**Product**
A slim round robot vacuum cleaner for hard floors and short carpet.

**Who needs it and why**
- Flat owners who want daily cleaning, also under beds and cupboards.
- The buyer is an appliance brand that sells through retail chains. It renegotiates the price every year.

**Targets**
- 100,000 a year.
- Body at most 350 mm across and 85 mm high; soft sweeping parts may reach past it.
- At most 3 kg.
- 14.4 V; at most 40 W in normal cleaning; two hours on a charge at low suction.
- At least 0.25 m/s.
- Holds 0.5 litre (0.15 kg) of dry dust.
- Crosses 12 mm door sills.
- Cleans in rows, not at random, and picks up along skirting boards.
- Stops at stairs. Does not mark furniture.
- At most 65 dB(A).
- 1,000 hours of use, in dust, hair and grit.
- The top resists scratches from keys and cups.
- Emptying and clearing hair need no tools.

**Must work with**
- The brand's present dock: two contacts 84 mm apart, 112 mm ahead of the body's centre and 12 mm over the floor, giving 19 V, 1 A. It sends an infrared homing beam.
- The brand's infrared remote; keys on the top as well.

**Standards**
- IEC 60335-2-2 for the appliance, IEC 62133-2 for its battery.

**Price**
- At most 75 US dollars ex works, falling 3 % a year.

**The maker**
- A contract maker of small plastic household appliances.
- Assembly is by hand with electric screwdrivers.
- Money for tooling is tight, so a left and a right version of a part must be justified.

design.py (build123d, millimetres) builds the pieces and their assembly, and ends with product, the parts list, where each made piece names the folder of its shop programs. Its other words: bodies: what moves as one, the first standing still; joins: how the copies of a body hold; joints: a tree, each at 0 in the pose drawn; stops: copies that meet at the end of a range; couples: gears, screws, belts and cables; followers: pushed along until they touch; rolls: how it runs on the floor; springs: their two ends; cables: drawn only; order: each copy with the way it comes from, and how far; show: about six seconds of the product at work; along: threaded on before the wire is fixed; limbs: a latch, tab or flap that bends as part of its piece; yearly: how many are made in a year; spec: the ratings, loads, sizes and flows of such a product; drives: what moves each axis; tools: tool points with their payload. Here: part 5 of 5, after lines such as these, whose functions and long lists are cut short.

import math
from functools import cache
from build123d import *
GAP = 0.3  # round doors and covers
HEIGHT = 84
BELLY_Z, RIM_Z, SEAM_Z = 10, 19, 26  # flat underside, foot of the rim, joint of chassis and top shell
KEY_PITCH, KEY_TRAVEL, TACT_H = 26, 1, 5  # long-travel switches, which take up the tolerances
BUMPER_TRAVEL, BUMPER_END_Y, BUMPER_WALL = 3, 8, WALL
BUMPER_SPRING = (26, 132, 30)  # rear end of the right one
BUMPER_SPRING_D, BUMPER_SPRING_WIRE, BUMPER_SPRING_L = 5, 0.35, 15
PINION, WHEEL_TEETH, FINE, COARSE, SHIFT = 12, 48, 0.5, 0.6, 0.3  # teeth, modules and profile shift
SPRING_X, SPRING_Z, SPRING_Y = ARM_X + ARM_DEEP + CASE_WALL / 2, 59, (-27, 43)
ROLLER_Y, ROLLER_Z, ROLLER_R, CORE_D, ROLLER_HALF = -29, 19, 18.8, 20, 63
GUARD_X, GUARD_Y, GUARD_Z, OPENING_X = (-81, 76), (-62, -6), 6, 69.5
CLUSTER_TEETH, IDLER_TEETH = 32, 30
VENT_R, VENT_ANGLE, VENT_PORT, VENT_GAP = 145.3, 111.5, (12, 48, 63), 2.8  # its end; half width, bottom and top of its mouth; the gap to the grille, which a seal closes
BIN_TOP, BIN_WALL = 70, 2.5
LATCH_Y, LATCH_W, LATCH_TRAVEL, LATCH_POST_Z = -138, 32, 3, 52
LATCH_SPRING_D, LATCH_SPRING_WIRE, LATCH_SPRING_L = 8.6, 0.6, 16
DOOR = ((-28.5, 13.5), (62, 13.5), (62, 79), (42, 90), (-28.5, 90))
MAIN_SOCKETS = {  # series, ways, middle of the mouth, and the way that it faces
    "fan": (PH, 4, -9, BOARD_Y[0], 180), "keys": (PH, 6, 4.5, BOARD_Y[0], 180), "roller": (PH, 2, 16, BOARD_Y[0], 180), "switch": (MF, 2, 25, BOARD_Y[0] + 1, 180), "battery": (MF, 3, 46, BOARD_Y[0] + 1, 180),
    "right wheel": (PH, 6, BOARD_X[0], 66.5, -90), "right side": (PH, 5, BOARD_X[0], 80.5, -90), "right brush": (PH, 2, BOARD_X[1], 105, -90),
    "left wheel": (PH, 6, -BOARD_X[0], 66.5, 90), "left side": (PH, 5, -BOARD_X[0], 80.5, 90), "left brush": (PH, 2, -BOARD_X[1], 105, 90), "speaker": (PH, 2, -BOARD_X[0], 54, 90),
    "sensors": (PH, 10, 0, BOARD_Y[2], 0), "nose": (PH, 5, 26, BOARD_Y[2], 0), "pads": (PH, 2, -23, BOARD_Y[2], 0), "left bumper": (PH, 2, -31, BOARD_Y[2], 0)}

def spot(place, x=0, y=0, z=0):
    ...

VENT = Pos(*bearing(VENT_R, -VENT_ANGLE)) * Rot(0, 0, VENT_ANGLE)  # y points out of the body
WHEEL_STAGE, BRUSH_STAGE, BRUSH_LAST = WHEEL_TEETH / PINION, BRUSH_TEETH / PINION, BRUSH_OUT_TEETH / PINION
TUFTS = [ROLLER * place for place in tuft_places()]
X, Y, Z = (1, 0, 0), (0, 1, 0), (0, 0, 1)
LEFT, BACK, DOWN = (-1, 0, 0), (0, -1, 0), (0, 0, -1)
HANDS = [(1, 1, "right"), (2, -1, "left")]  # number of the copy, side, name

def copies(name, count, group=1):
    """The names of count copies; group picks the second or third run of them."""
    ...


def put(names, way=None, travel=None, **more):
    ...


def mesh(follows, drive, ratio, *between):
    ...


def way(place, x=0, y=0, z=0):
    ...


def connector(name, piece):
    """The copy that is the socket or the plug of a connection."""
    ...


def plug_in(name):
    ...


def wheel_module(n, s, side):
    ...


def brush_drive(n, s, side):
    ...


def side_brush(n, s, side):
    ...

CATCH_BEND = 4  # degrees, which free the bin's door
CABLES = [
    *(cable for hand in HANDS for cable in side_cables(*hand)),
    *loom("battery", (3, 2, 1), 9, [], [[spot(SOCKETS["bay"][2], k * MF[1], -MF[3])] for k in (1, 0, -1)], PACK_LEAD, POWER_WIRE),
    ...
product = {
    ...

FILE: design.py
    "couples": [
        *(couple for n, s, side in HANDS for couple in (
            mesh(f"{side} second gear", f"{side} wheel", WHEEL_STAGE, f"Second gear-{n}", f"Axle gear-{n}"),
            mesh(f"{side} first gear", f"{side} second gear", WHEEL_STAGE, f"First gear-{n}", f"Second gear-{n}"),
            mesh(f"{side} wheel rotor", f"{side} first gear", WHEEL_STAGE, f"Wheel pinion-{n}", f"First gear-{n}"),
            mesh(f"{side} second brush gear", f"{side} brush", BRUSH_LAST, f"Brush gear-{2 * n}", f"Brush shaft-{n}"),
            mesh(f"{side} first brush gear", f"{side} second brush gear", BRUSH_STAGE, f"Brush gear-{2 * n - 1}", f"Brush gear-{2 * n}"),
            mesh(f"{side} brush rotor", f"{side} first brush gear", BRUSH_STAGE, f"Brush pinion-{n}", f"Brush gear-{2 * n - 1}"))),
        mesh("idler", "roller", 1, "Roller idler-1", "Roller drive gear-1"), mesh("cluster gear", "idler", IDLER_TEETH / PINION, "Roller cluster gear-1", "Roller idler-1"),
        mesh("roller rotor", "cluster gear", CLUSTER_TEETH / PINION, "Roller pinion-1", "Roller cluster gear-1"),
    ],
    "followers": [
        *({"joint": joint, "between": pair, "toward": -1} for n, s, side in HANDS for joint, pair in (
            (f"{side} drop lever", [f"Wheel drop switch lever-{n}", f"{side.title()} arm lid-1"]), (f"{side} bumper lever", [f"Bumper switch lever-{n}", "Bumper-1"]), (f"{side} key", [f"Key switch button-{n + 1}", "Keypad-1"]))),
        {"joint": "power key", "between": ["Key switch button-1", "Power button-1"], "toward": -1},
    ],
    "springs": [
        *(spring for n, s, side in HANDS for spring in (
            {"copy": f"Suspension spring-{n}", "from": ["chassis", (s * SPRING_X, SPRING_Y[0], SPRING_Z)], "to": [f"{side} arm", (s * SPRING_X, SPRING_Y[1], SPRING_Z)]},
            {"copy": f"Bumper spring-{n}", "from": ["chassis", (s * BUMPER_SPRING[0], *BUMPER_SPRING[1:])], "to": ["bumper", (s * BUMPER_SPRING[0], BUMPER_SPRING[1] + BUMPER_SPRING_L, BUMPER_SPRING[2])]})),
        {"copy": "Latch spring-1", "from": ["bin", (0, LATCH_Y, LATCH_POST_Z)], "to": ["bin latch", (0, LATCH_Y, LATCH_POST_Z + LATCH_SPRING_L)]},
    ],
    "drives": [
        *(drive for n, s, side in HANDS for drive in (
            {"joint": f"{side} wheel", "by": [f"Wheel motor-{n}", f"Wheel motor shaft-{n}"], "rated": 0.15, "peak": 0.6, "speed": 530, "brake": False},
            {"joint": f"{side} brush", "by": [f"Brush motor-{n}", f"Brush motor shaft-{n}"], "rated": 0.03, "peak": 0.12, "speed": 950, "brake": False})),
        {"joint": "roller", "by": ["Roller motor-1", "Roller motor shaft-1"], "rated": 0.045, "peak": 0.11, "speed": 6600, "brake": False},
        {"joint": "fan", "by": ["Fan motor-1", "Fan motor shaft-1"], "rated": 0.007, "peak": 0.014, "speed": 108000, "brake": False},
    ],
    "tools": [{"on": "Bin tub-1", "at": [0, -95, BELLY_Z + BIN_WALL], "payload_kg": 0.15}],  # dust; the bin has 0.62 litres, of which the filters take 0.1
    "rolls": {"along": Y, "wheels": [["right wheel", "Tyre-1"], ["left wheel", "Tyre-2"], ["caster roller", "Caster roller-1"]]},
    # Rails: the pack (14.4 V, 3.2 Ah, 8 A) feeds a 6 A fuse, the rocker switch and then VM, through 7 A plugs. VM takes 2.2 A in use, and 5.3 A with every drive at its limit.
    #        A TPS54202 makes 3.3 V, 0.6 A from VM or from the dock, through a diode each; it shuts down when the pack falls to 12.3 V.
    #        The dock's 19 V, 1 A comes by the two pads and the "pads" pair to a MAX1873T, which charges the pack at 0.73 A to 16.8 V +-0.75 %, ahead of the rocker.
    #        It starts by itself, also on a flat pack; the controller can only stop it, when the pack's thermistor reads hot or cold.
    # Wheel motors: a DRV8870 bridge each, limited to 0.7 A (the peak torque), by the six-way flat cables "right wheel" and "left wheel"; these also feed and read the Hall latches.
    # Roller motor (0.6 A in use) and brush motors (0.12 A): a DRV8870 each, limited to 1.8 A and 0.25 A (the peak torques), by the pairs "roller", "right brush" and "left brush".
    # Fan (1.1 A in use, 1.25 A at most): its own driver, fed from VM through a 2 A fuse; speed and tachometer on the controller, all by the four-way cable "fan".
    # Drop sensors, wheel-drop and bumper switches: 3.3 V inputs with pull-ups, by "right side", "left side", "nose" and "left bumper".
    # Wall sensors and beacon receivers: the flat cable "sensors". Keys and lights: the flat cable "keys". Speaker: a PAM8302A, by the pair "speaker".
    # The rocker switch cuts VM, and so every drive. There are no brakes. The key, sensor, drop-sensor and encoder boards see 3.3 V only; the last also passes the motor's pair.
    "cables": CABLES,
    "order": [
        # Motors, switches, the speaker and the drop sensors come with their leads and plugs on. Only the pads' two leads are soldered in the chassis, to the tips of their tags.
        put("Chassis-1"), put(copies("Charging pad", 2), DOWN, 20),
        *(step for n in (1, 2, 3) for step in ({"group": f"drop sensor {n}", "steps": [put(f"Drop sensor holder-{n}"), put(copies("Drop sensor window", 2, n), DOWN, 5)]}, put(f"@drop sensor {n}", Z, 45))),
        *(put(copies(piece, 3), Z, 45) for piece in ("Drop sensor board", "Drop sensor screw")),
        put(["Power switch-1", "Power switch rocker-1"], DOWN, 35), put("Switch boot-1", DOWN, 15), put("Speaker-1", Z, 50),
        *(put([f"Bumper switch-{n}", f"Bumper switch lever-{n}"], Z, 45) for n, s, side in HANDS),
        {"group": "caster", "steps": [put("Caster fork-1"), put("Caster roller-1", DOWN, 25), put("Caster pin-1", X, 40), put("Caster stem-1", Z, 15), put("Grip ring-1", Z, 6)]}, put("@caster", DOWN, 50),
        {"group": "roller drive", "steps": [
            put("Roller gear case-1"), put("Drive bush-1", LEFT, 15), put(copies("Roller gear pin", 2), X, 20), put(["Roller motor-1", "Roller motor shaft-1"], LEFT, 20),
            put([*copies("Roller motor screw", 2), "Roller pinion-1"], X, 20), *(put(f"Roller {piece}-1", X, 25) for piece in ("cluster gear", "idler", "drive gear", "gear lid")), put(copies("Roller lid screw", 2), X, 15)]},
        {"group": "roller housing", "steps": [put("Roller housing-1"), put("@roller drive", X, 70), put(copies("Roller drive screw", 2), X, 25), put(["Inlet seal-1", "Outlet seal-1"], BACK, 10), put("Outlet seal-2", Y, 60)]},
        put("@roller housing", Z, 70), put(copies("Housing screw", 4), Z, 55),
        {"group": "fan", "steps": [put("Fan volute-1"), put(["Fan motor-1", "Fan motor shaft-1"], DOWN, 20), put(copies("Fan motor screw", 2), Z, 20), put("Impeller-1", Z, 20)]},
        put(copies("Fan mount", 4), Z, 45), put("@fan", Z, 55), put(copies("Fan mount", 2, 3), Z, 45), put(copies("Fan washer", 2), Z, 45), put(copies("Fan screw", 2), Z, 45),
        {"group": "duct", "steps": [put("Duct floor-1"), put(["Duct hood-1", "Exhaust hood-1"], Z, 10), put("Vent seal-1", way(VENT, y=1), 10)]}, put("@duct", Z, 30), put(copies("Duct screw", 3), Z, 30),
        put(copies("Fan mount", 2, 4), Z, 30), put(copies("Fan washer", 2, 2), Z, 30), put(copies("Fan screw", 2, 2), Z, 30),
        *(step for hand in HANDS for step in brush_drive(*hand)), *(step for hand in HANDS for step in wheel_module(*hand)),
        {"group": "sensor board", "steps": [put("Sensor board-1"), put(connector("sensor board", "socket"), Z, 5)]}, put("@sensor board", Z, 30), put("Sensor hood-1", Z, 30), put(copies("Sensor board screw", 4), Z, 30),

        {"group": "main board", "steps": [put("Main board-1"), put([connector(name, "socket") for name in MAIN_SOCKETS], Z, 5)]}, put(connector("bay", "socket"), DOWN, 45),
        put("@main board", Z, 20), put(copies("Main board screw", 4), Z, 20), *(plug_in(name) for name in (*MAIN_SOCKETS, "right encoder", "left encoder", "sensor board")),
        {"group": "bin top", "steps": [put("Bin top-1"), put("Bin latch-1", DOWN, 30), put("Latch spring-1", DOWN, 25), put("Latch washer-1", DOWN, 10), put("Latch screw-1", DOWN, 15)]},
        {"group": "filter", "steps": [put("Pleated filter-1"), put("Filter seal-1", Z, 10)]},
        {"group": "bin door", "steps": [put("Bin door-1"), put("Door gasket-1", BACK, 25)]},
        {"group": "bin", "steps": [put("Bin tub-1"), put("Rear roller-1", DOWN, 12), put("Rear roller pin-1", X, 25), put("@bin door", Y, 25), put("Hinge pin-1", X, 45), put("Hinge pin-2", LEFT, 45), put("@bin top", Z, 40), put(copies("Bin screw", 2), DOWN, 55),
                                   *(put(piece, Z, 30) for piece in ("Filter mesh-1", "Filter foam-1", "@filter", "Lid gasket-1", "Filter lid-1"))]},
        put("@bin", BACK, 100),
        {"group": "key board", "steps": [put("Key board-1"), *(put([f"Key switch-{n}", f"Key switch button-{n}"], Z, 10) for n in (1, 2, 3)), put(connector("key board", "socket"), DOWN, 5)]},
        {"group": "centre", "steps": [put("Centre ring-1"), put("Centre disc-1", Z, 5), put("Light ring-1", DOWN, 8)]},
        {"group": "top", "steps": [put("Top shell-1"), put("Glass tape-1", Z, 10), put("Top plate-1", Z, 10), put("@centre", Z, 10), put("Keypad-1", Z, 10), put("Keypad bezel-1", Z, 10), put("Power button-1", DOWN, 65),
                                   put("@key board", DOWN, 60), put(copies("Key board screw", 4), DOWN, 60), plug_in("key board")]},  # plugged in while the shell lies beside the chassis
        put("@top", Z, 55), put(copies("Shell screw", 8), DOWN, 35),
        {"group": "bumper", "steps": [put("Bumper-1"), put("Bumper window-1", BACK, 160), put(["Lower bumper band-1", "Upper bumper band-1"], Y, 20), put(copies("Bumper spring", 2), BACK, 20)]}, put("@bumper", path=[(0, 0, 4.6), (0, 160, 0)]),
        put("Right bumper strip-1", DOWN, 20), put("Left bumper strip-1", DOWN, 20), put(copies("Strip screw", 8), DOWN, 20),
        {"group": "roller cap", "steps": [put("Roller cap-1"), put("Cap bush-1", X, 10)]},
        {"group": "roller", "steps": [put("Roller core-1"), put("Roller blades-1", in_place="poured"), *(put(copies("Roller tuft", 2, k + 1), way(place, z=1), 8) for k, place in enumerate(TUFTS[::2])),
                                      put("Roller plug-1", LEFT, 15), put("Roller pin-1", LEFT, 25), put("@roller cap", LEFT, 15)]},
        put("@roller", path=[(-3.4, 0, 0), (0, 0, -45)]),
        {"group": "guard", "steps": [put("Roller guard-1"), put(copies("Guard wire", 2), DOWN, 15), put(copies("Scraper lip", 3), DOWN, 10), put("Guard rail-1", path=[(0, -3, -0.1), (0, 0, -20)]), put(copies("Rail screw", 4), DOWN, 15)]},
        put("@guard", DOWN, 30),
        put(connector("bay", "plug"), DOWN, 45), put("Battery-1", DOWN, 55), {"group": "door", "steps": [put("Battery door-1"), put("Battery pad-1", Z, 10)]},
        put("@door", turn={"at": (0, DOOR[0][1] + GAP, BELLY_Z), "axis": LEFT, "angle": 20}, path=[(0, 3.8, -1.4), (0, 0, -15)]), put(copies("Door screw", 2), DOWN, 20),
        *(step for hand in HANDS for step in side_brush(*hand)),
    ],
    "show": [
        {"move": {"power button": KEY_TRAVEL}, "seconds": 0.3}, {"move": {"power button": 0}, "seconds": 0.2},
        {"move": {"roll": 300, "right brush": 1080, "left brush": 1080, "roller": 2880, "fan": 5400}, "seconds": 2.5, "steady": True},
        {"move": {"bumper": BUMPER_TRAVEL}, "seconds": 0.3},
        {"move": {"bumper": 0, "roll": 150, "caster": 180, "right brush": 1800, "left brush": 1800, "roller": 4680, "fan": 9000}, "seconds": 1.5},
        {"move": {"bin latch": LATCH_TRAVEL}, "seconds": 0.3}, {"move": {"bin": 100}, "seconds": 1}, {"move": {"right catch": CATCH_BEND, "left catch": CATCH_BEND}, "seconds": 0.2}, {"move": {"bin door": 80}, "seconds": 0.7},
    ],
    "spec": {"size": [312, None, HEIGHT], "grams": 3000, "volts": 14.4, "watts": 40, "run_hours": 2,
             "flows": [{"of": "air", "in": [0, ROLLER_Y - 14, GUARD_Z + 3], "out": spot(VENT, 0, VENT_GAP + 3, (VENT_PORT[1] + VENT_PORT[2]) / 2), "bore": 4}]},
}
